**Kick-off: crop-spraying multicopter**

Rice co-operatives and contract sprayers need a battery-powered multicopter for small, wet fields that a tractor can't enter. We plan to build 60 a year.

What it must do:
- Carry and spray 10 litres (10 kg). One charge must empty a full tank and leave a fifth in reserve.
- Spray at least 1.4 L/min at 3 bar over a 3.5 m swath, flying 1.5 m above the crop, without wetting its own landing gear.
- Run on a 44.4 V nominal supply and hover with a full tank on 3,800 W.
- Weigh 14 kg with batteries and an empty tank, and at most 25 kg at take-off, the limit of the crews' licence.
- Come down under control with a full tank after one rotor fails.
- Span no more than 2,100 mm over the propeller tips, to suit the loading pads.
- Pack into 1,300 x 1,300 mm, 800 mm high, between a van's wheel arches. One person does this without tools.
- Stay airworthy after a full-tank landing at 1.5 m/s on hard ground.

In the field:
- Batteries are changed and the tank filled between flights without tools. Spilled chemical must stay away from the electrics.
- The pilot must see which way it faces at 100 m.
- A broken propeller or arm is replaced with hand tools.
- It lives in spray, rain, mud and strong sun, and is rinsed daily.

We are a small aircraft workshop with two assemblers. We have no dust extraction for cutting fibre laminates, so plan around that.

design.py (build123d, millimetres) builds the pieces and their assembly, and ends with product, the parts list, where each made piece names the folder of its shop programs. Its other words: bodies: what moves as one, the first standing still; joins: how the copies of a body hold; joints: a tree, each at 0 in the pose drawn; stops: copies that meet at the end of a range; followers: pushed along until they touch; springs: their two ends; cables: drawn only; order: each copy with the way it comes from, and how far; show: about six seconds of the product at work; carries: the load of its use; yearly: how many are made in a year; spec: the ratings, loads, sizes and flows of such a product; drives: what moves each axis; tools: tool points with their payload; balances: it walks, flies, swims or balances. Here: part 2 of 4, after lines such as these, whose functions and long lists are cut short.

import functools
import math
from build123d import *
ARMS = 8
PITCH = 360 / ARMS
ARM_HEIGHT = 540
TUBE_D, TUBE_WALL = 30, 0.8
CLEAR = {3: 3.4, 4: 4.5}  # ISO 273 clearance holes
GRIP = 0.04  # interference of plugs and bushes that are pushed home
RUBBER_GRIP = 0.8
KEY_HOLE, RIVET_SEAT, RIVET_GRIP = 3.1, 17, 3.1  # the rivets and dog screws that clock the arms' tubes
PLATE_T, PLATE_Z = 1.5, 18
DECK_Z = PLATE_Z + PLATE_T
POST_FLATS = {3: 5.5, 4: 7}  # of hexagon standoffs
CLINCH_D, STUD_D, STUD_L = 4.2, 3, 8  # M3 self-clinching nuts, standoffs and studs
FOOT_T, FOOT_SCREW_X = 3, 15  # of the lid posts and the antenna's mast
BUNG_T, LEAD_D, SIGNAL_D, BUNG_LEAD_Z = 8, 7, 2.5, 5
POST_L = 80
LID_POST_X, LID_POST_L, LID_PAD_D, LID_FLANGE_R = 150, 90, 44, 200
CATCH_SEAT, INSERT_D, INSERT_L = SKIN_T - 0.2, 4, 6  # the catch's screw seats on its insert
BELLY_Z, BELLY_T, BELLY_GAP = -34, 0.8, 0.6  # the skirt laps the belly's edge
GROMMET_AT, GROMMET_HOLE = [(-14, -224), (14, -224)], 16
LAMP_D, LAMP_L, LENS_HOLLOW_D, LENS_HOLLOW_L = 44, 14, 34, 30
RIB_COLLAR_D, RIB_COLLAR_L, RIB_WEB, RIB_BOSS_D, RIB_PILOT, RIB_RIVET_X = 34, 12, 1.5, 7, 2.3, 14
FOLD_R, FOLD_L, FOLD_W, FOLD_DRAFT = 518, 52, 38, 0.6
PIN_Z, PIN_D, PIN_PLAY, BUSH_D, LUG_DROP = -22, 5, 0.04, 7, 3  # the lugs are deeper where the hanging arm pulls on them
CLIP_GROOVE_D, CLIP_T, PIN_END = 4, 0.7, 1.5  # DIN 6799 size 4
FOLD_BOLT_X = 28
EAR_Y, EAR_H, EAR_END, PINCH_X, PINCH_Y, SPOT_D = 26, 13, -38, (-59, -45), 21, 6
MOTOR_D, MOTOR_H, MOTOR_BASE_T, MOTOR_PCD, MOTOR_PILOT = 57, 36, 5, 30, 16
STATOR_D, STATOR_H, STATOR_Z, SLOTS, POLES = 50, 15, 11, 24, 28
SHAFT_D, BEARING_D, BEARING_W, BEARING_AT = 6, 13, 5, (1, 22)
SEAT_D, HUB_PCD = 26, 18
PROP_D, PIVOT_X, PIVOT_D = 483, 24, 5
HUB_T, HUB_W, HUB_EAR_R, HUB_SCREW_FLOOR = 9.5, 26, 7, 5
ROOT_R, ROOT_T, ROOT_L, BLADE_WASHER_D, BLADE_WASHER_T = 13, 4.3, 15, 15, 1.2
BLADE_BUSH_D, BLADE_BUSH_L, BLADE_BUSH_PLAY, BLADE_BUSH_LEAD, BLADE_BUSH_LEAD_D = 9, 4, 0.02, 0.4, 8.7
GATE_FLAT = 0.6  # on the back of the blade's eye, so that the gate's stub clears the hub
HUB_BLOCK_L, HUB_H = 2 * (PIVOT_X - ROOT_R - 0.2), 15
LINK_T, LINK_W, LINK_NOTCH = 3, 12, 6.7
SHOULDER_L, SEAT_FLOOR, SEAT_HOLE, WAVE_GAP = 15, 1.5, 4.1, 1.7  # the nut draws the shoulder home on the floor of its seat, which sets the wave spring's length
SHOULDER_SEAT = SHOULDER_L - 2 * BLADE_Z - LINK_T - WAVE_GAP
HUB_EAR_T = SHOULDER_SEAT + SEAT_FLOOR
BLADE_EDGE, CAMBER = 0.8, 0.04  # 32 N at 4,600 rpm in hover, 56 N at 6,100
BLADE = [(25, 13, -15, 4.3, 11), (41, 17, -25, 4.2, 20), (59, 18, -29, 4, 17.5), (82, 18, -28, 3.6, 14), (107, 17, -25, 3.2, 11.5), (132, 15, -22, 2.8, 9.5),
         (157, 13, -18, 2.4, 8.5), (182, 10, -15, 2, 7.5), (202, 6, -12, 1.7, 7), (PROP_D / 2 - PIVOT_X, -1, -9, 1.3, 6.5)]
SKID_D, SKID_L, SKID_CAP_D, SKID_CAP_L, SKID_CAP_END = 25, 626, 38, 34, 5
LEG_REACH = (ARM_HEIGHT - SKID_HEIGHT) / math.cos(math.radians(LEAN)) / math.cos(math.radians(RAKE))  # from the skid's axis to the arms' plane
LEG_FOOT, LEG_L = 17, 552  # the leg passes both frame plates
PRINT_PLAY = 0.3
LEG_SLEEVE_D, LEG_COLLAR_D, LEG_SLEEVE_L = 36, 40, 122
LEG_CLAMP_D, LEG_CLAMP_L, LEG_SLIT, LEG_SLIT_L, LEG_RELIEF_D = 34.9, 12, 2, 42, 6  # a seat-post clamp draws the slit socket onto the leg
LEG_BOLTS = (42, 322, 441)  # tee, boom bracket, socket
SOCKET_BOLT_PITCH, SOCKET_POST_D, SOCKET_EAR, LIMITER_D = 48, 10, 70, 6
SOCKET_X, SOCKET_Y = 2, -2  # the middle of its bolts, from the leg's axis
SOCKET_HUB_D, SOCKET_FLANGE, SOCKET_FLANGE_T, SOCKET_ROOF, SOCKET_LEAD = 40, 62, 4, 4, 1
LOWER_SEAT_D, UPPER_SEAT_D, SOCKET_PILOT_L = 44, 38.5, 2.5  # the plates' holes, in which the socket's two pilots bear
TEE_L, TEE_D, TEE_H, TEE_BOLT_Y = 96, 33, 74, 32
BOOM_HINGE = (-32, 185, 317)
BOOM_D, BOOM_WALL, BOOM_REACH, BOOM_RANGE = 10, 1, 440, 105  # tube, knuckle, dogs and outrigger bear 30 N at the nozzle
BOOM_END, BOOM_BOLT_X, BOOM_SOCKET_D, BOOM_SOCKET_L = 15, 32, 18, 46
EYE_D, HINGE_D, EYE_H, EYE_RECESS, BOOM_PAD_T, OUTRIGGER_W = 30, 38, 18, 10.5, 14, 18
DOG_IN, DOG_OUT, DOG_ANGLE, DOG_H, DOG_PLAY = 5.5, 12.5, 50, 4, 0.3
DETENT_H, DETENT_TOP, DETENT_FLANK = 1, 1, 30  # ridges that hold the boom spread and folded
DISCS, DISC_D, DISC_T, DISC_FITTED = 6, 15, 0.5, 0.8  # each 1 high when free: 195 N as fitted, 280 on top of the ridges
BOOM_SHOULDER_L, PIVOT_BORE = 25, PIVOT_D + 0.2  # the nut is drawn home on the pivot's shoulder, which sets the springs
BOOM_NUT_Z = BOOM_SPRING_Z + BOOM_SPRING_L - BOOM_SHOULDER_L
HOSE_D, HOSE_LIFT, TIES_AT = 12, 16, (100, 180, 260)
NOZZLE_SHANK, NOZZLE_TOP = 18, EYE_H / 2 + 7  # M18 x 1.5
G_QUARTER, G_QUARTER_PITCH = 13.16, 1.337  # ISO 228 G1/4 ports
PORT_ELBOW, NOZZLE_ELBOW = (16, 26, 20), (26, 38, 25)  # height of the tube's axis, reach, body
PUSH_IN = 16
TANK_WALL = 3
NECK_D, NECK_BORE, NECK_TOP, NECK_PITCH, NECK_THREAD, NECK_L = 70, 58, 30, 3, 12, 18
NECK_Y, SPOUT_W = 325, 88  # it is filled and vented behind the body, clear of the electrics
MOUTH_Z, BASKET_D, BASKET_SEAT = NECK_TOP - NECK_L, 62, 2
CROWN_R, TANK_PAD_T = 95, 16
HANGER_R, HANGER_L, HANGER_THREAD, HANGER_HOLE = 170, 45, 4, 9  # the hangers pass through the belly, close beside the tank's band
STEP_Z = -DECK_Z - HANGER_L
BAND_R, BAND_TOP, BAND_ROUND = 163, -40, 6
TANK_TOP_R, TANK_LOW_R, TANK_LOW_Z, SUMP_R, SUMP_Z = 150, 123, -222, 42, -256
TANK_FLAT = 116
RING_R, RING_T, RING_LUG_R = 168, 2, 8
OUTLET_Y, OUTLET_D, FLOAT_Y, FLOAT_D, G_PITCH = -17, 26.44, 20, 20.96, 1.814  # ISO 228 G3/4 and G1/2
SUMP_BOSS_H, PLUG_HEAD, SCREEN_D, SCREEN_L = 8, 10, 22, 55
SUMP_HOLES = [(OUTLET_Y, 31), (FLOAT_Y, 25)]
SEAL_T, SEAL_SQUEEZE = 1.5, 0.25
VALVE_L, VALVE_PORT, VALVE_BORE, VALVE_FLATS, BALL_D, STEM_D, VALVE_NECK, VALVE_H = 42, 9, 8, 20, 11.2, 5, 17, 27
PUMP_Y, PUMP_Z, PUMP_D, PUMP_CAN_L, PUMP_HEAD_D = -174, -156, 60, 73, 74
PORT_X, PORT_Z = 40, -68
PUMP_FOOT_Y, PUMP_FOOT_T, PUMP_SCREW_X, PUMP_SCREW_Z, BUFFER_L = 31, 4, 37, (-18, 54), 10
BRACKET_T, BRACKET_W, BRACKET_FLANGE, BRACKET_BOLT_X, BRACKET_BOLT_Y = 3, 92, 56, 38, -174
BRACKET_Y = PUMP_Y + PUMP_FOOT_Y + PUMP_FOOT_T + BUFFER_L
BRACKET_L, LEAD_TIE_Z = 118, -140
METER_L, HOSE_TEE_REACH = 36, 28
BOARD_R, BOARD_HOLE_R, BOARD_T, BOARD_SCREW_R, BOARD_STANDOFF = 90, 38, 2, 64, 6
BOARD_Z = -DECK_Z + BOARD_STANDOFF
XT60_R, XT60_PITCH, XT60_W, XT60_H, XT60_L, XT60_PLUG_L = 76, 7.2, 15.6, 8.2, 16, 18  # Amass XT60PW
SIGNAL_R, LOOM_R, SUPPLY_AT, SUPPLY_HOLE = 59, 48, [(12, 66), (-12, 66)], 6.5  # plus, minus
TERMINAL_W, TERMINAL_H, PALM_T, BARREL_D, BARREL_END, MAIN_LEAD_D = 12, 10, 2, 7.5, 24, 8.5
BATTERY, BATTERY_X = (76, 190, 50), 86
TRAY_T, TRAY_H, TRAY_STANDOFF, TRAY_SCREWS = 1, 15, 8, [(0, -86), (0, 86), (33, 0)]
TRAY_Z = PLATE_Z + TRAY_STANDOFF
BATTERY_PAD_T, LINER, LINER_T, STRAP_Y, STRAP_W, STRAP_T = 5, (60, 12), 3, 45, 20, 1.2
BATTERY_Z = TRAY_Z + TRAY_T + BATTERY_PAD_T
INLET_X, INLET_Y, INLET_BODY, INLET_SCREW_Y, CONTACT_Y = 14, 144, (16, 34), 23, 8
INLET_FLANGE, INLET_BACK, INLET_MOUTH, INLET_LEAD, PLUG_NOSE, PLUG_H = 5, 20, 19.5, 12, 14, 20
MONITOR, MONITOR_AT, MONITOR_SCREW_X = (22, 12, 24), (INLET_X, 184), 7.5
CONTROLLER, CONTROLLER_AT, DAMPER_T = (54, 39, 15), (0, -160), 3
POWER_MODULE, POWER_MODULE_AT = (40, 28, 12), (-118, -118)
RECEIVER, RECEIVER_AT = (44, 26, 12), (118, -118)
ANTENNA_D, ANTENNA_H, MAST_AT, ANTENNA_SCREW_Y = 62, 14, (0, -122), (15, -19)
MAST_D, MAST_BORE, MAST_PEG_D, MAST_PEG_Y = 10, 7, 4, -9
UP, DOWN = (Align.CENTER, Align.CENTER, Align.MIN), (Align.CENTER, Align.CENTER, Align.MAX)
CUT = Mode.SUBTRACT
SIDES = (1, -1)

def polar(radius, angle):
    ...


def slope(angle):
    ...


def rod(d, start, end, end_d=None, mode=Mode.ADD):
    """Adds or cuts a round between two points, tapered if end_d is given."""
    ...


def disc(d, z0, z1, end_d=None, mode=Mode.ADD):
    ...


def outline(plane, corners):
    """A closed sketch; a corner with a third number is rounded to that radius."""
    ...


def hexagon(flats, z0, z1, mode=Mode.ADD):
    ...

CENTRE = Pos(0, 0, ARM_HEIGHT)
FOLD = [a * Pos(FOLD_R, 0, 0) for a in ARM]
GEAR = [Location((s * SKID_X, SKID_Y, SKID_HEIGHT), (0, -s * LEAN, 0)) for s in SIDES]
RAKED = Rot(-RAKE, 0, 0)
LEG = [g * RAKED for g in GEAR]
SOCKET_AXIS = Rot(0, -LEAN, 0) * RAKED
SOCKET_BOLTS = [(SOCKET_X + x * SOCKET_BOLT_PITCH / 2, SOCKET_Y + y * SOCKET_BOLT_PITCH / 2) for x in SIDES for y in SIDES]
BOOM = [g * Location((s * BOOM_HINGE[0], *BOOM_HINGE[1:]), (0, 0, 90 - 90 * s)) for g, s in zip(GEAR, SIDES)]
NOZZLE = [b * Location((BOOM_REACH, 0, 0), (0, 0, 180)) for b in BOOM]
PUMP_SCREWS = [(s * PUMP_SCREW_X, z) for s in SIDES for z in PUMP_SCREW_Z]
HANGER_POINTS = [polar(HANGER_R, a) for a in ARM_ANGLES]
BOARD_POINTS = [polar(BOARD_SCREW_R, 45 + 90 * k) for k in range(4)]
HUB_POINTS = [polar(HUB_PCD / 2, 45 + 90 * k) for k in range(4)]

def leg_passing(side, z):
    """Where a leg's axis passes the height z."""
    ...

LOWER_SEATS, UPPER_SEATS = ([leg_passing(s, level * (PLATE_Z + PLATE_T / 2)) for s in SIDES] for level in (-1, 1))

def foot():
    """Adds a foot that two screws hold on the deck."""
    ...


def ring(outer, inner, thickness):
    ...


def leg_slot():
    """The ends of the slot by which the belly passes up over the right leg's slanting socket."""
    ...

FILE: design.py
def make_motor_stator():
    with BuildPart() as stator:
        disc(STATOR_D, STATOR_Z, STATOR_Z + STATOR_H)
        with BuildSketch(Plane.XY.offset(STATOR_Z - 3)):  # coils
            Circle(STATOR_D / 2 - 1.5)
            Circle(STATOR_D / 2 - 10, mode=CUT)
        extrude(amount=STATOR_H + 6)
        with BuildSketch():
            Circle((MOTOR_PILOT - 0.05) / 2)
            with PolarLocations(STATOR_D / 2 - 3, SLOTS):
                Rectangle(10, 0.8)
        extrude(amount=MOTOR_H, mode=CUT)
    return stator.part


def make_motor_bearing():
    """Sealed ball bearing 686."""
    with BuildPart() as bearing:
        add(ring(BEARING_D, SHAFT_D + 0.04, BEARING_W))
        for z in (0, BEARING_W - 0.3):
            add(Pos(0, 0, z) * ring(BEARING_D - 2, SHAFT_D + 2, 0.3), mode=CUT)
    return bearing.part


def make_motor_bell():
    roof = MOTOR_H - 3
    with BuildPart() as bell:
        corners = [(0, -0.5), (SHAFT_D / 2 + 1, -0.5), (SHAFT_D / 2 + 1, BEARING_AT[0] - 0.05), (SHAFT_D / 2, BEARING_AT[0] - 0.05), (SHAFT_D / 2, BEARING_AT[1] + BEARING_W),
                   (SHAFT_D / 2 + 1, BEARING_AT[1] + BEARING_W), (SHAFT_D / 2 + 1, MOTOR_H - 6), (SEAT_D / 2, MOTOR_H - 6), (SEAT_D / 2 + 1, roof - 2), (MOTOR_D / 2 - 1.5, roof - 2),
                   (MOTOR_D / 2 - 1.5, MOTOR_BASE_T + 1), (MOTOR_D / 2, MOTOR_BASE_T + 1), (MOTOR_D / 2, roof, 2), (SEAT_D / 2, roof), (SEAT_D / 2, MOTOR_H),
                   (SHAFT_D / 2 - 0.02, MOTOR_H), (SHAFT_D / 2 - 0.02, MOTOR_H + 3.5), (SHAFT_D / 2 - 0.5, MOTOR_H + 4), (0, MOTOR_H + 4)]
        revolve(outline(Plane.XZ, corners), Axis.Z)
        with Locations((0, 0, STATOR_Z)), PolarLocations(MOTOR_D / 2 - 2.2, POLES):  # magnets
            Box(1.8, 4.6, STATOR_H, align=UP)
        with BuildSketch(Plane.XY.offset(roof - 2)):  # cooling windows
            with PolarLocations(19.5, 6, 30):
                RectangleRounded(8, 12, 3)
        extrude(amount=2, mode=CUT)
        with Locations((0, 0, MOTOR_H)), Locations(HUB_POINTS):
            Cylinder(1.5, 6, align=DOWN, mode=CUT)
    return bell.part


def hub_plan():
    with BuildSketch() as plan:
        SlotCenterToCenter(2 * PIVOT_X, 2 * HUB_EAR_R)
        Rectangle(HUB_BLOCK_L, HUB_W)
        fillet(plan.vertices().filter_by(lambda v: abs(v.X) < HUB_BLOCK_L / 2 + 0.01 and abs(v.Y) < HUB_EAR_R + 0.01), 4.5)
        fillet(plan.vertices().filter_by(lambda v: abs(v.Y) > HUB_W / 2 - 0.01), 0.5)
    return plan.sketch


def make_propeller_hub():
    with BuildPart() as hub:
        extrude(hub_plan(), HUB_H)
        with Locations([(s * (HUB_BLOCK_L / 2 + PIVOT_X), 0, HUB_T) for s in SIDES]):  # the block that is left stops the folding blades
            Box(2 * PIVOT_X, 2 * HUB_W, HUB_H, align=UP, mode=CUT)
        with Locations([(s * (HUB_BLOCK_L / 2 + PIVOT_X), 0, HUB_T - HUB_EAR_T) for s in SIDES]):  # room for the nuts
            Box(2 * PIVOT_X, 2 * HUB_W, HUB_H, align=DOWN, mode=CUT)
        disc(SHAFT_D, 0, HUB_H, mode=CUT)
        with Locations((0, 0, HUB_H)), Locations(HUB_POINTS):
            CounterBoreHole(CLEAR[3] / 2, SPOT_D / 2, HUB_H - HUB_SCREW_FLOOR, HUB_H)
        with Locations([(s * PIVOT_X, 0, HUB_T) for s in SIDES]):
            CounterBoreHole(SEAT_HOLE / 2, PIVOT_D / 2, SHOULDER_SEAT, HUB_T)
    return hub.part


def make_hub_link():
    """Ties the heads of both blade screws; its waist lets the hub screws pass, so that the propeller comes off whole."""
    with BuildPart() as link:
        with BuildSketch():
            SlotCenterToCenter(2 * PIVOT_X, LINK_W)
            with Locations([(0, s * HUB_POINTS[0].Y) for s in SIDES]):
                SlotCenterToCenter(2 * HUB_POINTS[0].X, LINK_NOTCH, mode=CUT)
            with Locations([(s * PIVOT_X, 0) for s in SIDES]):
                Circle(PIVOT_D / 2 + 0.05, mode=CUT)
        extrude(amount=LINK_T)
    return link.part


AIRFOIL = [(0, 0, 0), (0.08, 0.5, 0.2), (0.3, 0.82, 0.18), (0.6, 0.62, 0.1), (1, 0, 0)]  # share of the chord; shares of the thickness above and below the camber line


def blade_line(row, side):
    """The back (1), the face (-1) or the camber line (0) of a section, from the leading edge on."""
    x, lead, trail, thickness, angle = row
    points = []
    for share, above, below in AIRFOIL:
        y, arch = lead + (trail - lead) * share, 4 * CAMBER * (lead - trail) * share * (1 - share)
        points.append(Vector(x, y, y * slope(angle) + arch + side * (BLADE_EDGE / 2 + (above if side > 0 else below) * (thickness - BLADE_EDGE))))
    return Edge.make_spline(points, parameters=[math.sqrt(a[0]) for a in AIRFOIL])


def airfoil(row):
    """A blade section with narrow upright lands at both edges, on which the mould parts."""
    back, face = blade_line(row, 1), blade_line(row, -1)
    return Wire([back, Edge.make_line(back @ 1, face @ 1), face, Edge.make_line(face @ 0, back @ 0)])


@functools.cache
def make_blade_ccw(drilled=True):
    """About its pivot, leading edge toward +y. The bush's seat is drilled, so that no weld line crosses the eye."""
    shank = [Vector(ROOT_L, y * ROOT_R, z * ROOT_T / 2) for y, z in ((1, 1), (-1, 1), (-1, -1), (1, -1))]
    first = Wire([Edge.make_line(shank[0], shank[1]), Edge.make_line(shank[1], shank[2]), Edge.make_line(shank[3], shank[2]), Edge.make_line(shank[3], shank[0])])
    with BuildPart() as blade:
        with BuildSketch():
            Circle(ROOT_R)
            Rectangle(ROOT_L, 2 * ROOT_R, align=(Align.MIN, Align.CENTER))
            with Locations((-ROOT_R, 0)):
                Rectangle(2 * GATE_FLAT, ROOT_R, mode=CUT)
            if drilled:
                Circle(BLADE_BUSH_D / 2, mode=CUT)
        extrude(amount=ROOT_T / 2, both=True)
        add(Solid.make_loft([first, *map(airfoil, BLADE)]))
    return blade.part


def make_blade_cw(drilled=True):
    with BuildPart() as blade:
        add(make_blade_ccw(drilled))
        mirror(about=Plane.XZ, mode=Mode.REPLACE)
    return blade.part


def make_blade_bush():
    """Of solid drawn bronze, since its bore bears the blade's whole pull; the tapered end is pressed in first."""
    with BuildPart() as bush:
        disc(BLADE_BUSH_D + GRIP, BLADE_BUSH_LEAD, BLADE_BUSH_L)
        disc(BLADE_BUSH_D + GRIP, BLADE_BUSH_LEAD, 0, BLADE_BUSH_LEAD_D)
        disc(PIVOT_D + BLADE_BUSH_PLAY, 0, BLADE_BUSH_L, mode=CUT)
    return bush.part


# Landing gear
def along(place, *points):
    return [(place * Pos(p)).position for p in points]


def leg_bore(place, mouth, end):
    """Cuts a leg's seat with its lead-in along the z of place."""
    rod(TUBE_D + PRINT_PLAY, *along(place, (0, 0, mouth), (0, 0, end)), mode=CUT)
    rod(TUBE_D + PRINT_PLAY + 1.6, *along(place, (0, 0, mouth), (0, 0, mouth + math.copysign(0.8, end - mouth))), TUBE_D + PRINT_PLAY, CUT)


def bolt_boss(place, at, width):
    rod(11, *along(place, (-width / 2, *at), (width / 2, *at)))


def bolt_hole(place, at, d=CLEAR[4]):
    rod(d, *along(place, (-TUBE_D, *at), (TUBE_D, *at)), mode=CUT)


def make_right_leg_socket():
    """About the point where the leg's axis meets the arms' plane; it is bolted between both plates, and each backs the leg through a pilot."""
    bolt, end = LEG_BOLTS[2] - LEG_REACH, LEG_FOOT + LEG_L - LEG_REACH
    upper, lower, belly = (p - leg_passing(1, 0) for p in (UPPER_SEATS[0], LOWER_SEATS[0], leg_passing(1, BELLY_Z)))
    with BuildPart() as socket:
        rod(SOCKET_HUB_D, *along(SOCKET_AXIS, (0, 0, -2 * PLATE_Z), (0, 0, 2 * PLATE_Z)))
        Box(SOCKET_FLANGE, SOCKET_FLANGE, 2 * PLATE_Z, mode=Mode.INTERSECT)
        with BuildSketch(Plane.XY.offset(-PLATE_Z), Plane.XY.offset(PLATE_Z - SOCKET_FLANGE_T)):
            with Locations((SOCKET_X, SOCKET_Y)):
                RectangleRounded(SOCKET_FLANGE, SOCKET_FLANGE, (SOCKET_FLANGE - SOCKET_BOLT_PITCH) / 2)
        extrude(amount=SOCKET_FLANGE_T)
        with BuildSketch(Plane.XY.offset(PLATE_Z)):  # the upper pilot caps the leg's end
            with Locations(upper):
                Circle((UPPER_SEAT_D - PRINT_PLAY) / 2)
        extrude(amount=end)
        split(bisect_by=Plane(SOCKET_AXIS).offset(end + SOCKET_ROOF), keep=Keep.BOTTOM)
        chamfer(socket.faces().sort_by(Axis.Z)[-1].edges(), SOCKET_LEAD)
        with BuildSketch(Plane.XY.offset(-PLATE_Z - SOCKET_PILOT_L)) as pilot:
            with Locations(lower):
                Circle((LOWER_SEAT_D - PRINT_PLAY) / 2)
        with BuildSketch(Plane.XY.offset(BELLY_Z)):  # the lower pilot tapers into the sleeve above the belly
            with Locations(belly):
                Circle((LEG_SLEEVE_D - 1) / 2)
        loft()
        extrude(pilot.sketch, SOCKET_PILOT_L)
        rod(LEG_SLEEVE_D, *along(SOCKET_AXIS, (0, 0, LEG_CLAMP_L - LEG_SLEEVE_L), (0, 0, 0)))
        rod(LEG_CLAMP_D, *along(SOCKET_AXIS, (0, 0, -LEG_SLEEVE_L), (0, 0, bolt)))
        bolt_boss(SOCKET_AXIS, (0, bolt), LEG_COLLAR_D - 2)
        with BuildSketch():
            with Locations(SOCKET_BOLTS):
                Circle(SOCKET_POST_D / 2)
            with Locations((SOCKET_X, SOCKET_Y)):
                for angle in (45, -45):
                    Rectangle(SOCKET_BOLT_PITCH * math.sqrt(2), 5, rotation=angle)
        extrude(amount=PLATE_Z, both=True)
        with BuildSketch(Plane(SOCKET_AXIS * Plane.XZ.location)):
            SlotCenterPoint((0, -LEG_SLEEVE_L), (0, LEG_SLIT_L - LEG_SLEEVE_L), LEG_SLIT)
            with Locations((0, LEG_SLIT_L - LEG_SLEEVE_L)):
                Circle(LEG_RELIEF_D / 2)
        extrude(amount=-LEG_SLEEVE_D, mode=CUT)
        leg_bore(SOCKET_AXIS, -LEG_SLEEVE_L, end)
        bolt_hole(SOCKET_AXIS, (0, bolt))
        with Locations(SOCKET_BOLTS):
            Cylinder(LIMITER_D / 2 + PRINT_PLAY, 2 * PLATE_Z, mode=CUT)  # looser than the pilots, which bear first
    return socket.part


def make_left_leg_socket():
    with BuildPart() as socket:
        add(make_right_leg_socket())
        mirror(about=Plane.YZ, mode=Mode.REPLACE)
    return socket.part


def make_leg_clamp():
    """Band, lugs and screw are drawn as one"""
    lug = LEG_CLAMP_D / 2 + 4.5
    with BuildPart() as clamp:
        disc(LEG_COLLAR_D, 0, LEG_CLAMP_L)
        rod(LEG_CLAMP_L - 1, (-10, lug, LEG_CLAMP_L / 2), (10, lug, LEG_CLAMP_L / 2))
        Box(LEG_SLIT, LEG_COLLAR_D, LEG_CLAMP_L, align=(Align.CENTER, Align.MIN, Align.MIN), mode=CUT)
        rod(5, (-10, lug, LEG_CLAMP_L / 2), (10, lug, LEG_CLAMP_L / 2))
        rod(8.5, (10, lug, LEG_CLAMP_L / 2), (14, lug, LEG_CLAMP_L / 2))
        disc(LEG_CLAMP_D, 0, LEG_CLAMP_L, mode=CUT)
    return clamp.part


def make_skid_tee():
    with BuildPart() as tee:
        rod(TEE_D, (0, -TEE_L / 2, 0), (0, TEE_L / 2, 0))
        chamfer(tee.edges().filter_by(GeomType.CIRCLE), 1.5)
        rod(TEE_D - 1, *along(RAKED, (0, 0, 0), (0, 0, 14)), LEG_SLEEVE_D + 1)
        rod(LEG_SLEEVE_D + 1, *along(RAKED, (0, 0, 14), (0, 0, TEE_H)))
        extrude(outline(Plane.YZ, [(-40, 12), (44, 12), (22, 56), (-4, 58)]), 2, both=True)  # gusset
        bolt_boss(RAKED, (0, LEG_BOLTS[0]), LEG_COLLAR_D - 2)
        bolt_boss(Pos(), (TEE_BOLT_Y, 0), TEE_D + 1)
        rod(SKID_D + PRINT_PLAY, (0, -TEE_L / 2, 0), (0, TEE_L / 2, 0), mode=CUT)
        for s in SIDES:
            rod(SKID_D + PRINT_PLAY + 1.6, (0, s * TEE_L / 2, 0), (0, s * (TEE_L / 2 - 0.8), 0), SKID_D + PRINT_PLAY, CUT)
        leg_bore(RAKED, TEE_H, LEG_FOOT)
        bolt_hole(RAKED, (0, LEG_BOLTS[0]))
        bolt_hole(Pos(), (TEE_BOLT_Y, 0))
    return tee.part


def make_skid_cap():
    with BuildPart() as cap:
        disc(SKID_CAP_D, SKID_CAP_END - SKID_CAP_L, SKID_CAP_END)
        fillet(cap.edges().filter_by(GeomType.CIRCLE), 4)
        disc(SKID_D - RUBBER_GRIP, -SKID_CAP_L, 0, mode=CUT)
    return cap.part


# Booms
def sectors(middle, angle, grow):
    """Two opposite pieces of the dogs' ring."""
    with BuildSketch() as pair:
        for turn in (middle, middle + 180):
            with BuildLine():
                outer, inner = (CenterArc((0, 0), r, turn - angle / 2, angle) for r in (DOG_OUT + grow, DOG_IN - grow))
                Line(outer @ 0, inner @ 0)
                Line(outer @ 1, inner @ 1)
            make_face()
    return Plane.XY.offset(-EYE_H / 2) * pair.sketch


def ridges(angle, grow, mode):
    """Adds two opposite detent ridges outside the dogs, or cuts their grooves."""
    top, base = DETENT_TOP / 2, DETENT_TOP / 2 + (DETENT_H + grow) / slope(DETENT_FLANK)
    for turn in (angle, angle + 180):
        section = Plane(polar(DOG_OUT + 1 - 10 * grow, turn) - Vector(0, 0, EYE_H / 2), x_dir=polar(1, turn + 90), z_dir=polar(1, turn))
        extrude(outline(section, [(-base, 0), (base, 0), (top, DETENT_H + grow), (-top, DETENT_H + grow)]), HINGE_D / 2 - DOG_OUT - 1.2 + 20 * grow, mode=mode)


def make_right_boom_bracket():
    """About the hinge: a collar on the leg, an outrigger, and a pad with two stop dogs and the detent's ridges."""
    leg = Pos(-Vector(BOOM_HINGE)) * RAKED * Pos(0, 0, LEG_BOLTS[1])
    pad = -EYE_H / 2
    with BuildPart() as bracket:
        rod(LEG_SLEEVE_D + 1, *along(leg, (0, 0, -27), (0, 0, 12)))
        bolt_boss(leg, (0, 0), LEG_COLLAR_D - 2)
        disc(EYE_D, pad - BOOM_PAD_T, pad - 4, HINGE_D)
        disc(HINGE_D, pad - 4, pad)
        collar = Vector(leg.position.X, leg.position.Y)
        with BuildSketch(Plane.XY.offset(pad - BOOM_PAD_T)):
            SlotCenterPoint(collar / 2, collar, OUTRIGGER_W)
        extrude(amount=BOOM_PAD_T)
        extrude(sectors(90 + BOOM_RANGE / 2, DOG_ANGLE, 0), DOG_H, dir=(0, 0, 1))
        ridges(90 + BOOM_RANGE / 2, 0, Mode.ADD)
        leg_bore(leg, 12, -29)
        bolt_hole(leg, (0, 0))
        disc(PIVOT_BORE, pad - BOOM_PAD_T, pad, mode=CUT)
        disc(13, pad - BOOM_PAD_T, BOOM_NUT_Z, mode=CUT)
    return bracket.part


def make_left_boom_bracket():
    with BuildPart() as bracket:
        add(make_right_boom_bracket())
        mirror(about=Plane.YZ, mode=Mode.REPLACE)
    return bracket.part


def boom_eye(d):
    """Adds an eye with the boom's socket along +x."""
    disc(d, -EYE_H / 2, EYE_H / 2)
    rod(BOOM_SOCKET_D - 0.6, (0, 0, 0), (BOOM_SOCKET_L, 0, 0))
    rod(8, (BOOM_BOLT_X, -BOOM_SOCKET_D / 2, 0), (BOOM_BOLT_X, BOOM_SOCKET_D / 2, 0))


def boom_seat():
    rod(BOOM_D + PRINT_PLAY, (BOOM_END, 0, 0), (BOOM_SOCKET_L, 0, 0), mode=CUT)
    rod(BOOM_D + PRINT_PLAY + 1.2, (BOOM_SOCKET_L, 0, 0), (BOOM_SOCKET_L - 0.6, 0, 0), BOOM_D + PRINT_PLAY, CUT)
    rod(CLEAR[3], (BOOM_BOLT_X, -BOOM_SOCKET_D, 0), (BOOM_BOLT_X, BOOM_SOCKET_D, 0), mode=CUT)


def make_boom_knuckle():
    with BuildPart() as knuckle:
        boom_eye(HINGE_D)
        rod(HOSE_D + 7, (BOOM_END + 3, 0, HOSE_LIFT), (BOOM_END + 17, 0, HOSE_LIFT))  # hose guide
        rod(HOSE_D + 1.5, (BOOM_END + 3, 0, HOSE_LIFT), (BOOM_END + 17, 0, HOSE_LIFT), mode=CUT)
        boom_seat()
        with Locations((0, 0, EYE_H / 2)):
            CounterBoreHole(PIVOT_BORE / 2, DISC_D / 2 + 0.75, EYE_RECESS, EYE_H)
        extrude(sectors(90, DOG_ANGLE + BOOM_RANGE, DOG_PLAY), DOG_H + 0.5, dir=(0, 0, 1), mode=CUT)  # the dogs' tracks end the swing both ways
        for s in SIDES:
            ridges(90 + s * BOOM_RANGE / 2, 0.05, CUT)
    return knuckle.part


def make_nozzle_holder():
    with BuildPart() as holder:
        boom_eye(EYE_D)
        boom_seat()
        disc(NOZZLE_SHANK + PRINT_PLAY, -EYE_H / 2, EYE_H / 2, mode=CUT)
        disc(NOZZLE_SHANK + PRINT_PLAY + 1.2, -EYE_H / 2, 0.6 - EYE_H / 2, NOZZLE_SHANK + PRINT_PLAY, CUT)
    return holder.part


def make_nozzle_body():
    """The tip strainer and the drip-stop valve's diaphragm and spring are left out"""
    top = -EYE_H / 2
    with BuildPart() as nozzle:
        disc(NOZZLE_SHANK, top, NOZZLE_TOP)
        hexagon(24, top - 7, top)
        disc(22, top - 46, top)
        disc(18, top - 56, top)
        rod(20, (0, 0, top - 24), (0, 20, top - 24))  # drip-stop valve
        rod(26, (0, 16, top - 24), (0, 28, top - 24))
        disc(7, top - 56, NOZZLE_TOP, mode=CUT)
        disc(G_QUARTER, NOZZLE_TOP - 10, NOZZLE_TOP, mode=CUT)
        rod(12, (0, 0, top - 24), (0, 22, top - 24), mode=CUT)
    return nozzle.part


def make_nozzle_cap():
    """Bayonet cap with a flat fan tip of the 02 size."""
    seat = -EYE_H / 2 - 56
    with BuildPart() as cap:
        disc(25, seat - 6, seat + 9)
        with Locations((0, 0, seat + 2)):
            Box(35, 4, 12)
        disc(12, seat - 6, seat - 13, 9)
        disc(18, seat, seat + 9, mode=CUT)
        disc(5, seat - 10, seat, mode=CUT)
        disc(1.2, seat - 13, seat, mode=CUT)
        extrude(outline(Plane.XZ, [(0, seat - 11), (-0.8, seat - 13.1), (0.8, seat - 13.1)]), 8, both=True, mode=CUT)
    return cap.part


def elbow(height, reach, d):
    """Swivel push-in elbow G1/4, which seals on the port's face; the hose goes in from +x."""
    with BuildPart() as part:
        disc(G_QUARTER, -7, 0)
        hexagon(d - 1, 0, 5)
        disc(d - 3, 5, height)
        with Locations((0, 0, height)):
            Sphere(d / 2 - 1)
        rod(d - 3, (0, 0, height), (reach - 14, 0, height))
        rod(d, (reach - 14, 0, height), (reach - 3, 0, height))
        rod(HOSE_D + 4, (reach - 3, 0, height), (reach, 0, height))
        disc(8, -7, height + 3, mode=CUT)
        rod(7, (0, 0, height), (reach, 0, height), mode=CUT)
        rod(HOSE_D, (reach - PUSH_IN, 0, height), (reach, 0, height), mode=CUT)
    return part.part


def make_port_elbow():
    return elbow(*PORT_ELBOW)


def make_nozzle_elbow():
    return elbow(*NOZZLE_ELBOW)


def make_hose_tie():
    """Drawn round the boom and the hose that lies on it."""
    r, lift = BOOM_D / 2, (BOOM_D + HOSE_D) / 2 + 0.5
    with BuildPart() as tie:
        for grow, mode in ((1.2, Mode.ADD), (0, CUT)):
            with BuildSketch(Plane.YZ):
                Circle(r + grow)
                with Locations((0, lift)):
                    Circle(HOSE_D / 2 + 0.4 + grow)
                with Locations((0, lift / 2 + 1)):
                    Rectangle(BOOM_D - 1 + 2 * grow, lift - 2)
            extrude(amount=1.8, both=True, mode=mode)
        with Locations((0, 0, -r - 0.6)):
            Box(6, 6, 4.5, align=DOWN)
    return tie.part

# Tank and pump
def tank_form(wall, top=MOUTH_Z):
    """The tank's outside, or the room wall inside it."""
    edge = BAND_R - BAND_ROUND - 1
    corners = [(-10, BELLY_Z), (CROWN_R, BELLY_Z, 30), (TANK_TOP_R, BAND_TOP, 30), (edge, BAND_TOP), (edge, STEP_Z), (TANK_TOP_R, STEP_Z, 2), (TANK_LOW_R, TANK_LOW_Z, 14),
               (SUMP_R, SUMP_Z, 10), (-10, SUMP_Z)]
    with BuildSketch(Plane.XZ) as section:
        add(outline(Plane.XY, corners))
        if wall:
            offset(amount=-wall)
        split(bisect_by=Plane.YZ)
    with BuildPart() as form:
        with BuildSketch(Plane.XY.offset(STEP_Z + wall)) as band:  # runs back under the body as the spout
            Circle(BAND_R - wall)
            SlotCenterPoint((0, NECK_Y / 2), (0, NECK_Y), SPOUT_W - 2 * wall)
            fillet(band.vertices().filter_by(lambda v: 1 < v.Y < BAND_R), 20 + wall)
        extrude(amount=BAND_TOP - STEP_Z - 2 * wall)
        fillet(form.edges().filter_by(Plane.XY), BAND_ROUND - wall)
        rod(NECK_D - 2 * wall, (0, NECK_Y, BAND_TOP - wall), (0, NECK_Y, top))
        fillet(form.edges(Select.LAST).filter_by(GeomType.CIRCLE).sort_by(Axis.Z)[0], 2 + wall)
        revolve(section.sketch, Axis.Z)
        flat, under = wall - TANK_FLAT, STEP_Z + wall
        extrude(outline(Plane.YZ, [(-2 * BAND_R, under), (flat, under, 4 + wall), (flat, SUMP_Z), (-2 * BAND_R, SUMP_Z)]), BAND_R, both=True, mode=CUT)  # room for the pump
    return form.part


def make_tank():
    with BuildPart() as tank:
        add(tank_form(0))
        add(tank_form(TANK_WALL), mode=CUT)
        for y, d in SUMP_HOLES:
            rod(d, (0, y, SUMP_Z), (0, y, SUMP_Z + 2 * TANK_WALL), mode=CUT)
    return tank.part


def make_tank_ring():
    """Carries the tank under its band; the straight side keeps it from turning."""
    with BuildPart() as cradle:
        with BuildSketch() as face:
            Circle(RING_R)
            with PolarLocations(HANGER_R, ARMS, PITCH / 2):
                Circle(RING_LUG_R)
            with Locations((0, BRACKET_Y - BRACKET_FLANGE)):
                RectangleRounded(BRACKET_W, BRACKET_FLANGE, 4, align=(Align.CENTER, Align.MIN))
            fillet(face.vertices().filter_by(lambda v: abs(math.hypot(v.X, v.Y) - RING_R) < 0.01 and abs(v.Y) > 1), 3)
            with BuildSketch(mode=CUT) as opening:
                Circle(TANK_TOP_R + 2.5)
                with Locations((0, -TANK_FLAT - 4.5)):
                    Rectangle(4 * RING_R, RING_R, align=(Align.CENTER, Align.MAX), mode=CUT)
            with Locations(HANGER_POINTS):
                Circle(CLEAR[HANGER_THREAD] / 2, mode=CUT)
            with Locations([(s * BRACKET_BOLT_X, BRACKET_BOLT_Y) for s in SIDES]):
                Circle(CLEAR[4] / 2, mode=CUT)
            with Locations((0, -TANK_FLAT - 26)):
                SlotOverall(110, 22, mode=CUT)
        extrude(amount=RING_T)
    return cradle.part


def make_tank_pad():
    """Presses the belly's middle onto the tank's crown, and the tank into its ring."""
    return ring(2 * CROWN_R - 14, 2 * CROWN_R - 38, TANK_PAD_T)


def make_filler_neck():
    """Spun into the tank's mouth until it welds."""
    with BuildPart() as neck:
        disc(NECK_D, -NECK_L, 0)
        disc(NECK_D - 2 * TANK_WALL - 0.4, -NECK_L, -NECK_L - 6, NECK_D - 2 * TANK_WALL - 1.4)
        disc(NECK_BORE, -NECK_L - 6, 0, mode=CUT)
        disc(BASKET_D, -BASKET_SEAT, 0, mode=CUT)  # the basket hangs below the sealing rim
    return neck.part


def make_tank_cap():
    roof = SEAL_T - SEAL_SQUEEZE
    with BuildPart() as cap:
        disc(NECK_D + 7, -NECK_THREAD, roof + 2.5)
        fillet(cap.edges().sort_by(Axis.Z)[-1], 2)
        with BuildSketch(Plane.XY.offset(roof + 2.5)):  # grip
            SlotOverall(NECK_D - 4, 7, rotation=90)
        extrude(amount=16, taper=2)
        disc(NECK_D, -NECK_THREAD, roof, mode=CUT)
        rod(10, (18, 0, roof + 2.5), (18, 0, roof + 7))  # vent
        rod(2, (18, 0, roof), (18, 0, roof + 7), mode=CUT)
    return cap.part


def make_cap_seal():
    return ring(NECK_D, NECK_BORE, SEAL_T)


def make_fill_basket():
    """Its mesh is drawn as slots"""
    with BuildPart() as basket:
        disc(BASKET_D - 0.6, 0, 1.2)
        disc(NECK_BORE - 0.6, 0, -70, NECK_BORE - 6)
        disc(NECK_BORE - 2.6, 1.2, -69, NECK_BORE - 8, CUT)
        with BuildSketch(Plane.XY.offset(-70)):
            with GridLocations(4, 1, 9, 1):
                Rectangle(1, 32)
        extrude(amount=1, mode=CUT)
    return basket.part


def sump_boss(d, hole):
    """Spun against the sump's underside until it welds; its spigot ends level with the floor."""
    with BuildPart() as boss:
        disc(hole + 7, -SUMP_BOSS_H, 0)
        disc(hole - 0.4, 0, TANK_WALL)
        disc(d, -SUMP_BOSS_H, TANK_WALL, mode=CUT)
    return boss.part


def make_outlet_boss():
    return sump_boss(OUTLET_D, SUMP_HOLES[0][1])


def make_float_boss():
    return sump_boss(FLOAT_D, SUMP_HOLES[1][1])


def sump_plug(d, flats):
    """Adds a plug that screws into a sump boss from outside, about the boss's face."""
    seat = SEAL_SQUEEZE - SEAL_T
    disc(d, seat, SUMP_BOSS_H + TANK_WALL)
    disc(d + 8, seat - 2, seat)
    hexagon(flats, -PLUG_HEAD, seat)


def make_outlet_strainer():
    """It is unscrewed from below to be rinsed. Its mesh is drawn as slots"""
    floor = SUMP_BOSS_H + TANK_WALL
    with BuildPart() as strainer:
        sump_plug(OUTLET_D, 27)
        disc(SCREEN_D, floor, floor + SCREEN_L)
        disc(SCREEN_D - 4, VALVE_PORT - PLUG_HEAD + 2, floor + SCREEN_L - 2, mode=CUT)
        disc(9, -PLUG_HEAD, floor, mode=CUT)
        disc(G_QUARTER, -PLUG_HEAD, VALVE_PORT - PLUG_HEAD + 0.5, mode=CUT)
        with Locations((0, 0, floor)), PolarLocations(SCREEN_D / 2 - 1, 12):
            Box(4, 2, SCREEN_L - 4, align=UP, mode=CUT)
    return strainer.part


def make_float_switch():
    """Its float passes through the boss."""
    floor = SUMP_BOSS_H + TANK_WALL
    with BuildPart() as switch:
        sump_plug(FLOAT_D, 22)
        disc(7, floor, floor + 36)
        disc(17, floor + 4, floor + 24)
        disc(12, floor + 33, floor + 35)
    return switch.part


def make_outlet_seal():
    return ring(OUTLET_D + 8, OUTLET_D, SEAL_T)


def make_float_seal():
    return ring(FLOAT_D + 8, FLOAT_D, SEAL_T)


def make_valve_body():
    """Upright about its ball, male end up; the stem points to +x."""
    top, low = VALVE_L / 2 - VALVE_PORT, -VALVE_L / 2
    with BuildPart() as valve:
        disc(VALVE_FLATS - 1, low, top)
        hexagon(VALVE_FLATS, low, low + VALVE_PORT + 2)
        hexagon(VALVE_FLATS, top - 5, top)
        disc(G_QUARTER, top, VALVE_L / 2)
        rod(STEM_D + 5, (0, 0, 0), (VALVE_NECK, 0, 0))
        disc(VALVE_BORE, low, VALVE_L / 2, mode=CUT)
        disc(G_QUARTER, low, low + VALVE_PORT, mode=CUT)
        Sphere(BALL_D / 2 + 0.1, mode=CUT)
        rod(STEM_D + 0.2, (0, 0, 0), (VALVE_NECK, 0, 0), mode=CUT)
    return valve.part


def make_valve_handle():
    """With its stem and ball, open."""
    with BuildPart() as handle:
        Sphere(BALL_D / 2)
        rod(STEM_D, (0, 0, 0), (VALVE_H, 0, 0))
        disc(VALVE_BORE, -BALL_D, BALL_D, mode=CUT)
        with BuildSketch(Plane.YZ.offset(VALVE_NECK + 0.3)):
            Circle(STEM_D)
            SlotOverall(22, 5.5, rotation=90)
        extrude(amount=VALVE_H - VALVE_NECK - 0.3)
    return handle.part


def make_nozzle_nut():
    with BuildPart() as nut:
        hexagon(NOZZLE_SHANK + 6, -6, 0)
        disc(NOZZLE_SHANK, -6, 0, mode=CUT)
    return nut.part


BRACKET_TOP = STEP_Z - RING_T
BRACKET_WINDOW, BRACKET_WINDOW_Z = (48, 76), -63


def make_pump_bracket():
    """About the web's front face and the flange's upper face."""
    t = BRACKET_T
    with BuildPart() as bracket:
        side_view = [(-BRACKET_FLANGE, 0), (t, 0, 2 * t), (t, -BRACKET_L), (0, -BRACKET_L), (0, -t, t), (-BRACKET_FLANGE, -t)]
        extrude(outline(Plane.YZ, side_view), BRACKET_W / 2, both=True)
        fillet(bracket.edges().filter_by(Axis.Y).group_by(Axis.Z)[0] + bracket.edges().filter_by(Axis.Z).group_by(Axis.Y)[0], 4)
        with BuildSketch(Plane.XZ):
            with Locations([(x, PUMP_Z + z - BRACKET_TOP) for x, z in PUMP_SCREWS]):
                Circle(CLEAR[4] / 2)
            with Locations((0, BRACKET_WINDOW_Z)):
                RectangleRounded(*BRACKET_WINDOW, 8)
        extrude(amount=-t, mode=CUT)
        with Locations([(s * BRACKET_BOLT_X, BRACKET_BOLT_Y - BRACKET_Y, 0) for s in SIDES]):
            Cylinder(CLEAR[4] / 2, t, align=DOWN, mode=CUT)
    return bracket.part


def make_pump_motor():
    with BuildPart() as can:
        disc(PUMP_D, 0, PUMP_CAN_L)
        disc(34, 5, PUMP_CAN_L - 5, mode=CUT)
        disc(8.06, 0, PUMP_CAN_L, mode=CUT)
    return can.part


def make_pump_driver():
    with BuildPart() as cover:
        disc(PUMP_D + 2, PUMP_CAN_L - 4, PUMP_CAN_L + 11)
        fillet(cover.edges().sort_by(Axis.Z)[-1], 3)
        disc(PUMP_D - GRIP, PUMP_CAN_L - 4, PUMP_CAN_L, mode=CUT)
    return cover.part


def make_pump_head():
    """Its check valves are left out"""
    with BuildPart() as head:
        disc(PUMP_D + 1, -40, 0)
        disc(PUMP_HEAD_D - 6, -84, -40)
        disc(PUMP_HEAD_D, -50, -38)
        with Locations((0, 0, -84)), PolarLocations(PUMP_HEAD_D / 2 - 4, 4, 45):
            Cylinder(5, 46, align=UP)
        disc(48, -84, -101, 40)  # pressure switch
        rod(24, (-PORT_X, 0, PORT_Z), (PORT_X, 0, PORT_Z))
        with BuildSketch(Plane.XZ.offset(-PUMP_FOOT_Y)):  # foot
            with Locations((0, sum(PUMP_SCREW_Z) / 2)):
                RectangleRounded(2 * PUMP_SCREW_X + 14, PUMP_SCREW_Z[1] - PUMP_SCREW_Z[0] + 14, 7)
            with Locations(PUMP_SCREWS):
                Circle(CLEAR[4] / 2, mode=CUT)
        extrude(amount=-PUMP_FOOT_T)
        with Locations((0, PUMP_FOOT_Y - 6, -13)):
            Box(36, 14, 24)
        disc(50, -44, 0, mode=CUT)
        disc(54, -44, -42, mode=CUT)
        disc(44, PORT_Z - 6, -44, mode=CUT)  # valve chamber
        rod(9, (-PORT_X, 0, PORT_Z), (PORT_X, 0, PORT_Z), mode=CUT)
        for s in SIDES:
            rod(G_QUARTER, (s * PORT_X, 0, PORT_Z), (s * (PORT_X - 9), 0, PORT_Z), mode=CUT)
    return head.part


def make_pump_rotor():
    with BuildPart() as rotor:
        disc(8, -30, PUMP_CAN_L - 1)
        disc(32, 12, PUMP_CAN_L - 12)
        disc(12, 5.05, PUMP_CAN_L - 5.05)
        rod(26, (0, 0, -22), (0.5, 0, -32))  # wobble bearing
    return rotor.part


def make_pump_diaphragm():
    with BuildPart() as diaphragm:
        disc(54 + GRIP, -44, -42)
        with Locations((0, 0, -42)), PolarLocations(11, 3):
            Cylinder(5, 9, align=UP)
    return diaphragm.part


def make_pump_buffer():
    with BuildPart() as rubber:
        disc(10, 1, BUFFER_L - 1)
    return rubber.part


def make_buffer_stud():
    with BuildPart() as stud:
        disc(9.4, 0, 1)
        disc(4, -10, 0)
        chamfer(stud.edges().sort_by(Axis.Z)[0], 0.5)
    return stud.part


def make_lead_tie():
    """Drawn through the bracket's window, round its left side and the two sensor leads that lie against the edge."""
    width = (BRACKET_W - BRACKET_WINDOW[0]) / 2 + 2 * SIGNAL_D + 1
    with BuildPart() as tie:
        with BuildSketch():
            with Locations((-(BRACKET_WINDOW[0] + width) / 2, BRACKET_T / 2)):
                RectangleRounded(width + 2.4, BRACKET_T + 2.4, 1.2)
                Rectangle(width, BRACKET_T, mode=CUT)
        extrude(amount=1.8, both=True)
        with Locations((-BRACKET_W / 2, -2.8, 0)):
            Box(6, 4.5, 6)
    return tie.part


def make_flow_meter():
    with BuildPart() as meter:
        Cylinder((HOSE_D + GRIP) / 2, METER_L + 2 * PUSH_IN)
        Cylinder(10, METER_L - 6)
        rod(22, (0, 0, 0), (0, 15, 0))
        Cylinder(3.5, METER_L + 2 * PUSH_IN, mode=CUT)
    return meter.part


def make_hose_tee():
    ways = [Vector(1, 0, 0), Vector(-1, 0, 0), Vector(0, 0, 1)]
    with BuildPart() as tee:
        rod(18, ways[0] * HOSE_TEE_REACH, ways[1] * HOSE_TEE_REACH)
        disc(17, 0, HOSE_TEE_REACH)
        for way in ways:
            rod(21, way * (HOSE_TEE_REACH - 14), way * (HOSE_TEE_REACH - 3))
        rod(8, ways[0] * HOSE_TEE_REACH, ways[1] * HOSE_TEE_REACH, mode=CUT)
        disc(7, 0, HOSE_TEE_REACH, mode=CUT)
        for way in ways:
            rod(HOSE_D, way * (HOSE_TEE_REACH - PUSH_IN), way * HOSE_TEE_REACH, mode=CUT)
    return tee.part


# Electrics
def make_distribution_board():
    with BuildPart() as board:
        with BuildSketch():
            Circle(BOARD_R)
            Circle(BOARD_HOLE_R, mode=CUT)
            with Locations(BOARD_POINTS):
                Circle(1.6, mode=CUT)
            with Locations(SUPPLY_AT):
                Circle(SUPPLY_HOLE / 2, mode=CUT)
            with PolarLocations(XT60_R, ARMS, PITCH / 2), GridLocations(1, XT60_PITCH, 1, 2):
                Circle(1.35, mode=CUT)
        extrude(amount=BOARD_T)
    return board.part


def make_supply_terminal():
    with BuildPart() as terminal:
        Box(TERMINAL_W, TERMINAL_W, TERMINAL_H, align=UP)
        disc(SUPPLY_HOLE - 0.1, -BOARD_T - 0.5, 0)
        disc(6, 0.5, TERMINAL_H, mode=CUT)
    return terminal.part


def make_supply_lug():
    """Its lead leaves along +y."""
    with BuildPart() as lug:
        with BuildSketch():
            SlotCenterPoint((0, 4), (0, 0), TERMINAL_W)
            Circle(3.2, mode=CUT)
        extrude(amount=PALM_T)
        rod(BARREL_D, (0, BARREL_END - 13, BARREL_D / 2), (0, BARREL_END, BARREL_D / 2))
    return lug.part


def xt60(plane, grow):
    """The keyed section of an XT60 connector."""
    w, h = XT60_W / 2 + grow, XT60_H / 2 + grow
    return outline(plane, [(-w, -h), (w - 2.5, -h), (w, 2.5 - h), (w, h - 2.5), (w - 2.5, h), (-w, h)])


def make_motor_socket():
    with BuildPart() as socket:
        extrude(xt60(Plane.YZ.offset(-2.5), 0), XT60_L / 2 + 2.5, dir=(1, 0, 0))
        extrude(xt60(Plane.YZ, -1), XT60_L, dir=(1, 0, 0))
        for s in SIDES:
            rod(2.6, (0, s * XT60_PITCH / 2, 0), (0, s * XT60_PITCH / 2, -XT60_H / 2 - BOARD_T - 1))
    return socket.part


def make_motor_plug():
    with BuildPart() as plug:
        extrude(xt60(Plane.YZ.offset(XT60_L / 2), 0), XT60_PLUG_L, dir=(1, 0, 0))
        extrude(xt60(Plane.YZ, -1 - GRIP / 2), XT60_L, dir=(1, 0, 0), mode=CUT)
    return plug.part


TRAY_FLOOR = [size + 2 * (LINER_T - TRAY_T) for size in BATTERY[:2]]  # up to where the bends begin
TRAY_CORNER, TRAY_WINDOW = 5, (44, 62)


def tray_floor():
    with BuildSketch() as floor:
        Rectangle(*TRAY_FLOOR)
        with Locations([(-3, s * 42) for s in SIDES]):
            RectangleRounded(*TRAY_WINDOW, 8, mode=CUT)
        with Locations(TRAY_SCREWS):
            Circle(CLEAR[3] / 2, mode=CUT)
    return floor.sketch


def make_battery_tray():
    t = TRAY_T
    with BuildPart() as tray:
        extrude(tray_floor(), t)
        for plane, reach, length in ((Plane.XZ, *TRAY_FLOOR), (Plane.YZ, *TRAY_FLOOR[::-1])):
            for s in SIDES:
                e = reach / 2
                flange = [(e - 1, 0), (e + 2 * t, 0, 2 * t), (e + 2 * t, TRAY_H), (e + t, TRAY_H), (e + t, t, t), (e - 1, t)]
                extrude(outline(plane, [(s * c[0], *c[1:]) for c in flange]), length / 2 - TRAY_CORNER, both=True)
    return tray.part


def make_battery_pad():
    """Holds the pack clear of the tray's screws, which stay within reach."""
    with BuildPart() as pad:
        with BuildSketch():
            RectangleRounded(BATTERY[0] - 2, BATTERY[1] - 2, 4)
            with Locations(TRAY_SCREWS):
                Circle(5, mode=CUT)
        extrude(amount=BATTERY_PAD_T)
    return pad.part


def make_tray_liner():
    with BuildPart() as liner:
        Box(*LINER, LINER_T, align=UP)
    return liner.part


def case(size, edge):
    with BuildPart() as part:
        Box(*size, align=UP)
        fillet(part.edges().filter_by(Axis.Z), edge)
        chamfer(part.edges().group_by(Axis.Z)[-1], edge / 3)
    return part.part


def make_battery():
    with BuildPart() as pack:
        Box(*BATTERY, align=UP)
        fillet(pack.edges().filter_by(Axis.Y), 4)
    return pack.part


def make_battery_strap():
    width, top = TRAY_FLOOR[0] + 4 * TRAY_T, BATTERY_Z - TRAY_Z + BATTERY[2]
    with BuildPart() as strap:
        for g, mode in ((STRAP_T, Mode.ADD), (0, CUT)):
            side = [(width / 2 + g, -g, 2 + g), (width / 2 + g, TRAY_H + 1), (BATTERY[0] / 2 + g, top + g, 3.5 + g)]
            extrude(outline(Plane.XZ, [(s * c[0], *c[1:]) for s in SIDES for c in side[::s]]), STRAP_W / 2, both=True, mode=mode)
    return strap.part


def inlet_key(grow):
    """The keyed mouth: plus lies at its square end, toward -y."""
    w, h = (size / 2 - 1 + grow for size in INLET_BODY)
    return outline(Plane.XY.offset(INLET_MOUTH), [(-w, -h), (w, -h), (w, h - 4), (w - 4, h), (4 - w, h), (-w, h - 4)])


def make_battery_inlet():
    """About the panel's inner face; it goes in from behind, with its leads on."""
    with BuildPart() as inlet:
        with BuildSketch():
            RectangleRounded(INLET_BODY[0], 2 * INLET_SCREW_Y + 10, 3)
            with GridLocations(1, 2 * INLET_SCREW_Y, 1, 2):
                Circle(1.5, mode=CUT)
        extrude(amount=-INLET_FLANGE)
        with BuildSketch(Plane.XY.offset(-INLET_BACK)):
            RectangleRounded(*INLET_BODY, 1.5)
        extrude(amount=INLET_BACK + INLET_MOUTH)
        extrude(inlet_key(0), -PLUG_NOSE, dir=(0, 0, 1), mode=CUT)
    return inlet.part


def make_battery_plug():
    with BuildPart() as plug:
        with BuildSketch(Plane.XY.offset(INLET_MOUTH)):
            RectangleRounded(*INLET_BODY, 1.5)
        extrude(amount=PLUG_H)
        extrude(inlet_key(GRIP / 2), -PLUG_NOSE, dir=(0, 0, 1))
    return plug.part


def make_isolator_key():
    """A plug with its contacts bridged, and a ring to pull it by."""
    with BuildPart() as key:
        add(make_battery_plug())
        with BuildSketch(Plane.YZ):
            with Locations((0, INLET_MOUTH + PLUG_H + 12)):
                Circle(INLET_BODY[1] / 2 - 1)
                Circle(INLET_BODY[1] / 2 - 6, mode=CUT)
        extrude(amount=3, both=True)
    return key.part


def make_battery_monitor():
    """Hangs under the deck; the link between the packs runs through its Hall ring."""
    with BuildPart() as monitor:
        Box(*MONITOR, align=DOWN)
        fillet(monitor.edges().filter_by(Axis.Y).group_by(Axis.Z)[0], 3)
        rod(MAIN_LEAD_D + 1.5, (0, -MONITOR[1], -INLET_LEAD), (0, MONITOR[1], -INLET_LEAD), mode=CUT)
        with GridLocations(2 * MONITOR_SCREW_X, 1, 2, 1):
            Cylinder(1.5, 6, align=DOWN, mode=CUT)
    return monitor.part


def make_flight_controller():
    return case(CONTROLLER, 3)


def make_controller_damper():
    with BuildPart() as pad:
        with BuildSketch():
            RectangleRounded(CONTROLLER[0] - 4, CONTROLLER[1] - 4, 3)
        extrude(amount=DAMPER_T)
    return pad.part


def make_power_module():
    return case(POWER_MODULE, 2)


def make_receiver():
    with BuildPart() as receiver:
        add(case(RECEIVER, 2))
        rod(5, (RECEIVER[0] / 2 - 6, 0, RECEIVER[2]), (RECEIVER[0] / 2 - 6, 0, RECEIVER[2] + 50), 3)  # aerial
    return receiver.part


def make_antenna_mast():
    """A peg in the deck and two unequal arms leave the compass one heading only."""
    with BuildPart() as mast:
        foot()
        with BuildSketch():
            SlotCenterPoint((0, MAST_PEG_Y / 2), (0, MAST_PEG_Y), MAST_PEG_D + 3)
        extrude(amount=FOOT_T)
        rod(MAST_PEG_D, (0, MAST_PEG_Y, 0), (0, MAST_PEG_Y, -2 * PLATE_T))
        disc(MAST_D, 0, POST_L)
        with BuildSketch(Plane.XY.offset(POST_L)):
            SlotCenterPoint((0, sum(ANTENNA_SCREW_Y) / 2), (0, ANTENNA_SCREW_Y[0]), MAST_D + 2)
        extrude(amount=-FOOT_T)
        with Locations([(0, y, POST_L) for y in ANTENNA_SCREW_Y]):
            Cylinder(RIB_BOSS_D / 2, 8, align=DOWN)
            Cylinder(RIB_PILOT / 2, 8, align=DOWN, mode=CUT)
        disc(MAST_BORE, 0, POST_L, mode=CUT)
    return mast.part


def make_satellite_antenna():
    """With its spigot for the mast."""
    with BuildPart() as antenna:
        disc(ANTENNA_D, 0, ANTENNA_H)
        fillet(antenna.edges().sort_by(Axis.Z)[-1], 7)
        disc(MAST_BORE - PRINT_PLAY, -4, 0)
        with Locations([(0, y, ANTENNA_H) for y in ANTENNA_SCREW_Y]):
            CounterBoreHole(1.6, 3.5, ANTENNA_H - 2, ANTENNA_H)
    return antenna.part


def make_lamp():
    with BuildPart() as lamp:
        disc(LAMP_D, -4, LAMP_L)
        with Locations((0, 0, LAMP_L)), PolarLocations(9, 3):
            Cylinder(4, 4, align=UP)
    return lamp.part


# Standard parts
@functools.cache
def make_cap_screw(d, length):
    """ISO 4762."""
    with BuildPart() as screw:
        disc({3: 5.5, 4: 7}[d], 0, d)
        chamfer(screw.edges().sort_by(Axis.Z)[-1], d / 12)
        disc(d, -length, 0)
        hexagon({3: 2.5, 4: 3}[d], 0.45 * d, d, CUT)
    return screw.part


@functools.cache
def make_button_screw(d, length):
    """ISO 7380."""
    r, h = {3: 5.7, 4: 7.6, 6: 10.5}[d] / 2, 0.55 * d
    with BuildPart() as screw:
        revolve(outline(Plane.XZ, [(0, -length), (d / 2, -length), (d / 2, 0), (r, 0), (r, 0.2 * h), (0.75 * r, 0.75 * h), (0.45 * r, h), (0, h)]), Axis.Z)
        hexagon({3: 2, 4: 2.5, 6: 4}[d], 0.3 * h, h, CUT)
    return screw.part


@functools.cache
def make_tapping_screw(length=9.5):
    with BuildPart() as screw:
        revolve(outline(Plane.XZ, [(0, -length), (0.3, -length), (1.45, 2.3 - length), (1.45, 0), (2.75, 0), (2.75, 1.4), (1.8, 2.4), (0, 2.4)]), Axis.Z)
        with BuildSketch(Plane.XY.offset(1.2)):
            Rectangle(2.8, 0.7)
            Rectangle(0.7, 2.8)
        extrude(amount=1.2, mode=CUT)
    return screw.part


def make_clinch_nut():
    with BuildPart() as nut:
        disc(6.3, 0, 1.5)
        disc(CLINCH_D, -0.9, 0)
        disc(3, -0.9, 1.5, mode=CUT)
    return nut.part


def make_clinch_stud(d):
    with BuildPart() as stud:
        disc(d, 0, STUD_L)
        chamfer(stud.edges().sort_by(Axis.Z)[-1], 0.12 * d)
    return stud.part


def make_insert():
    with BuildPart() as insert:
        disc(INSERT_D, -INSERT_L, 0)
        disc(3, -INSERT_L, 0, mode=CUT)
    return insert.part


def make_rivet():
    """Dome head blind rivet 3 x 6, as set; body and mandrel are drawn as one"""
    with BuildPart() as rivet:
        revolve(outline(Plane.XZ, [(0, 0.4), (1, 0.4), (1, 1.3), (2, 1.1), (3.15, 0.45), (3.15, 0), (1.5, 0), (1.5, -RIVET_GRIP), (2.15, -RIVET_GRIP - 0.5), (2.15, -RIVET_GRIP - 1.5),
                                   (1.4, -RIVET_GRIP - 4), (0, -RIVET_GRIP - 4)]), Axis.Z)
    return rivet.part


@functools.cache
def make_lock_nut(d):
    """ISO 10511."""
    flats, hexagon_h, height = {3: (5.5, 2.4, 4), 4: (7, 3.2, 5)}[d]
    with BuildPart() as nut:
        hexagon(flats, 0, hexagon_h)
        disc(0.94 * flats, hexagon_h, height, 0.8 * flats)
        disc(d, 0, height, mode=CUT)
    return nut.part


def make_clip():
    """DIN 6799 size 4, open toward +x."""
    with BuildPart() as clip:
        add(ring(9, CLIP_GROOVE_D, CLIP_T))
        extrude(outline(Plane.XY, [(0, -1.7), (2, -1.7), (5, -2.2), (5, 2.2), (2, 1.7), (0, 1.7)]), CLIP_T, both=True, mode=CUT)
    return clip.part


def make_fold_bush():
    with BuildPart() as bush:
        disc(11, 0, 1)
        disc(BUSH_D + GRIP, -3.5, 0)
        disc(BUSH_D + GRIP, -3.5, -4, BUSH_D - 0.6)
        disc(PIN_D, -4, 1, mode=CUT)
    return bush.part


def make_shoulder_screw(d, length):
    """About the end of its shoulder; the thread is 1 smaller, and twice as long as it is thick."""
    with BuildPart() as screw:
        disc(2 * d - 1, length, length + d - 1)
        chamfer(screw.edges().sort_by(Axis.Z)[-1], 0.4)
        disc(d - 0.02, 0, length)
        disc(0.75 * (d - 1), (1 - d) / 2, 0)
        disc(d - 1, 2 - 2 * d, (1 - d) / 2)
        hexagon(d / 2, length + (d - 1) / 2, length + d - 1, CUT)
    return screw.part


def make_blade_spring():
    """Wave spring, as fitted, drawn as a ring"""
    return ring(7.8, 5.6, WAVE_GAP)


def make_boom_spring():
    """Disc springs in series, as fitted, drawn as one"""
    lower = [((2.6, DISC_D / 2)[k % 2], k * DISC_FITTED) for k in range(DISCS + 1)]
    with BuildPart() as stack:
        for (r0, z0), (r1, z1) in zip(lower, lower[1:]):
            revolve(outline(Plane.XZ, [(r0, z0), (r0 + math.copysign(0.3, r1 - r0), z0), (r1, z1 - DISC_T), (r1, z1), (r1 - math.copysign(0.3, r1 - r0), z1), (r0, z0 + DISC_T)]), Axis.Z)
    return stack.part


def make_post(d, length):
    """Hexagon standoff, tapped at both ends."""
    with BuildPart() as post:
        hexagon(POST_FLATS[d], 0, length)
        disc(d, 0, 9, mode=CUT)
        disc(d, length - 9, length, mode=CUT)
    return post.part


def make_grommet():
    """Its slit membrane lets a plug through, and closes on the leads."""
    with BuildPart() as grommet:
        for z in (0, -2.5):
            disc(GROMMET_HOLE + 4, z, z + 1.5)
        fillet(grommet.edges().filter_by(GeomType.CIRCLE), 0.6)
        disc(GROMMET_HOLE, -1, 0)
        disc(GROMMET_HOLE - 3, -1.5, 1.5, mode=CUT)
        with BuildSketch(Plane.XY.offset(-2.5)):
            Circle(3.5)
            Rectangle(GROMMET_HOLE - 3.5, 0.5)
            Rectangle(0.5, GROMMET_HOLE - 3.5)
        extrude(amount=1, mode=CUT)
    return grommet.part


def across(place, x, z, half):
    """Places on both ends of a line along y, each with its z pointing outward."""
    return [place * Location((x, s * half, z), (-90 * s, 0, 0)) for s in SIDES]


def beside(place, y, z, half):
    """The same on a line along x."""
    return [place * Location((s * half, y, z), (0, 90 * s, 0)) for s in SIDES]


def at(point, z):
    return CENTRE * Pos(*tuple(point)[:2], z)


TUBE_ALONG_X = Location(Plane((0, 0, 0), x_dir=(0, 1, 0), z_dir=(1, 0, 0)))
FOLD_BOLTS = [[across(f, s * FOLD_BOLT_X, 0, FOLD_W / 2 - (FOLD_BOLT_X - 2.9) * slope(FOLD_DRAFT)) for f in FOLD] for s in (-1, 1)]
GEAR_BOLTS = [beside(leg, 0, z, LEG_COLLAR_D / 2 - 1) for leg in LEG for z in LEG_BOLTS]
SKID_BOLTS = [beside(g, TEE_BOLT_Y, 0, (TEE_D + 1) / 2) for g in GEAR]
BOOM_BOLTS = [across(p, BOOM_BOLT_X, 0, BOOM_SOCKET_D / 2) for pair in zip(BOOM, NOZZLE) for p in pair]
BOOTS = [Location(Plane((s * top.X, top.Y, ARM_HEIGHT + BELLY_Z), x_dir=(s * (low - top).X, (low - top).Y, 0), z_dir=(0, 0, 1))) for top, low in [leg_slot()] for s in SIDES]
LID_POSTS = [at((s * LID_POST_X, 0), DECK_Z) for s in SIDES]
TERMINALS = [at(p, BOARD_Z + BOARD_T) for p in SUPPLY_AT]
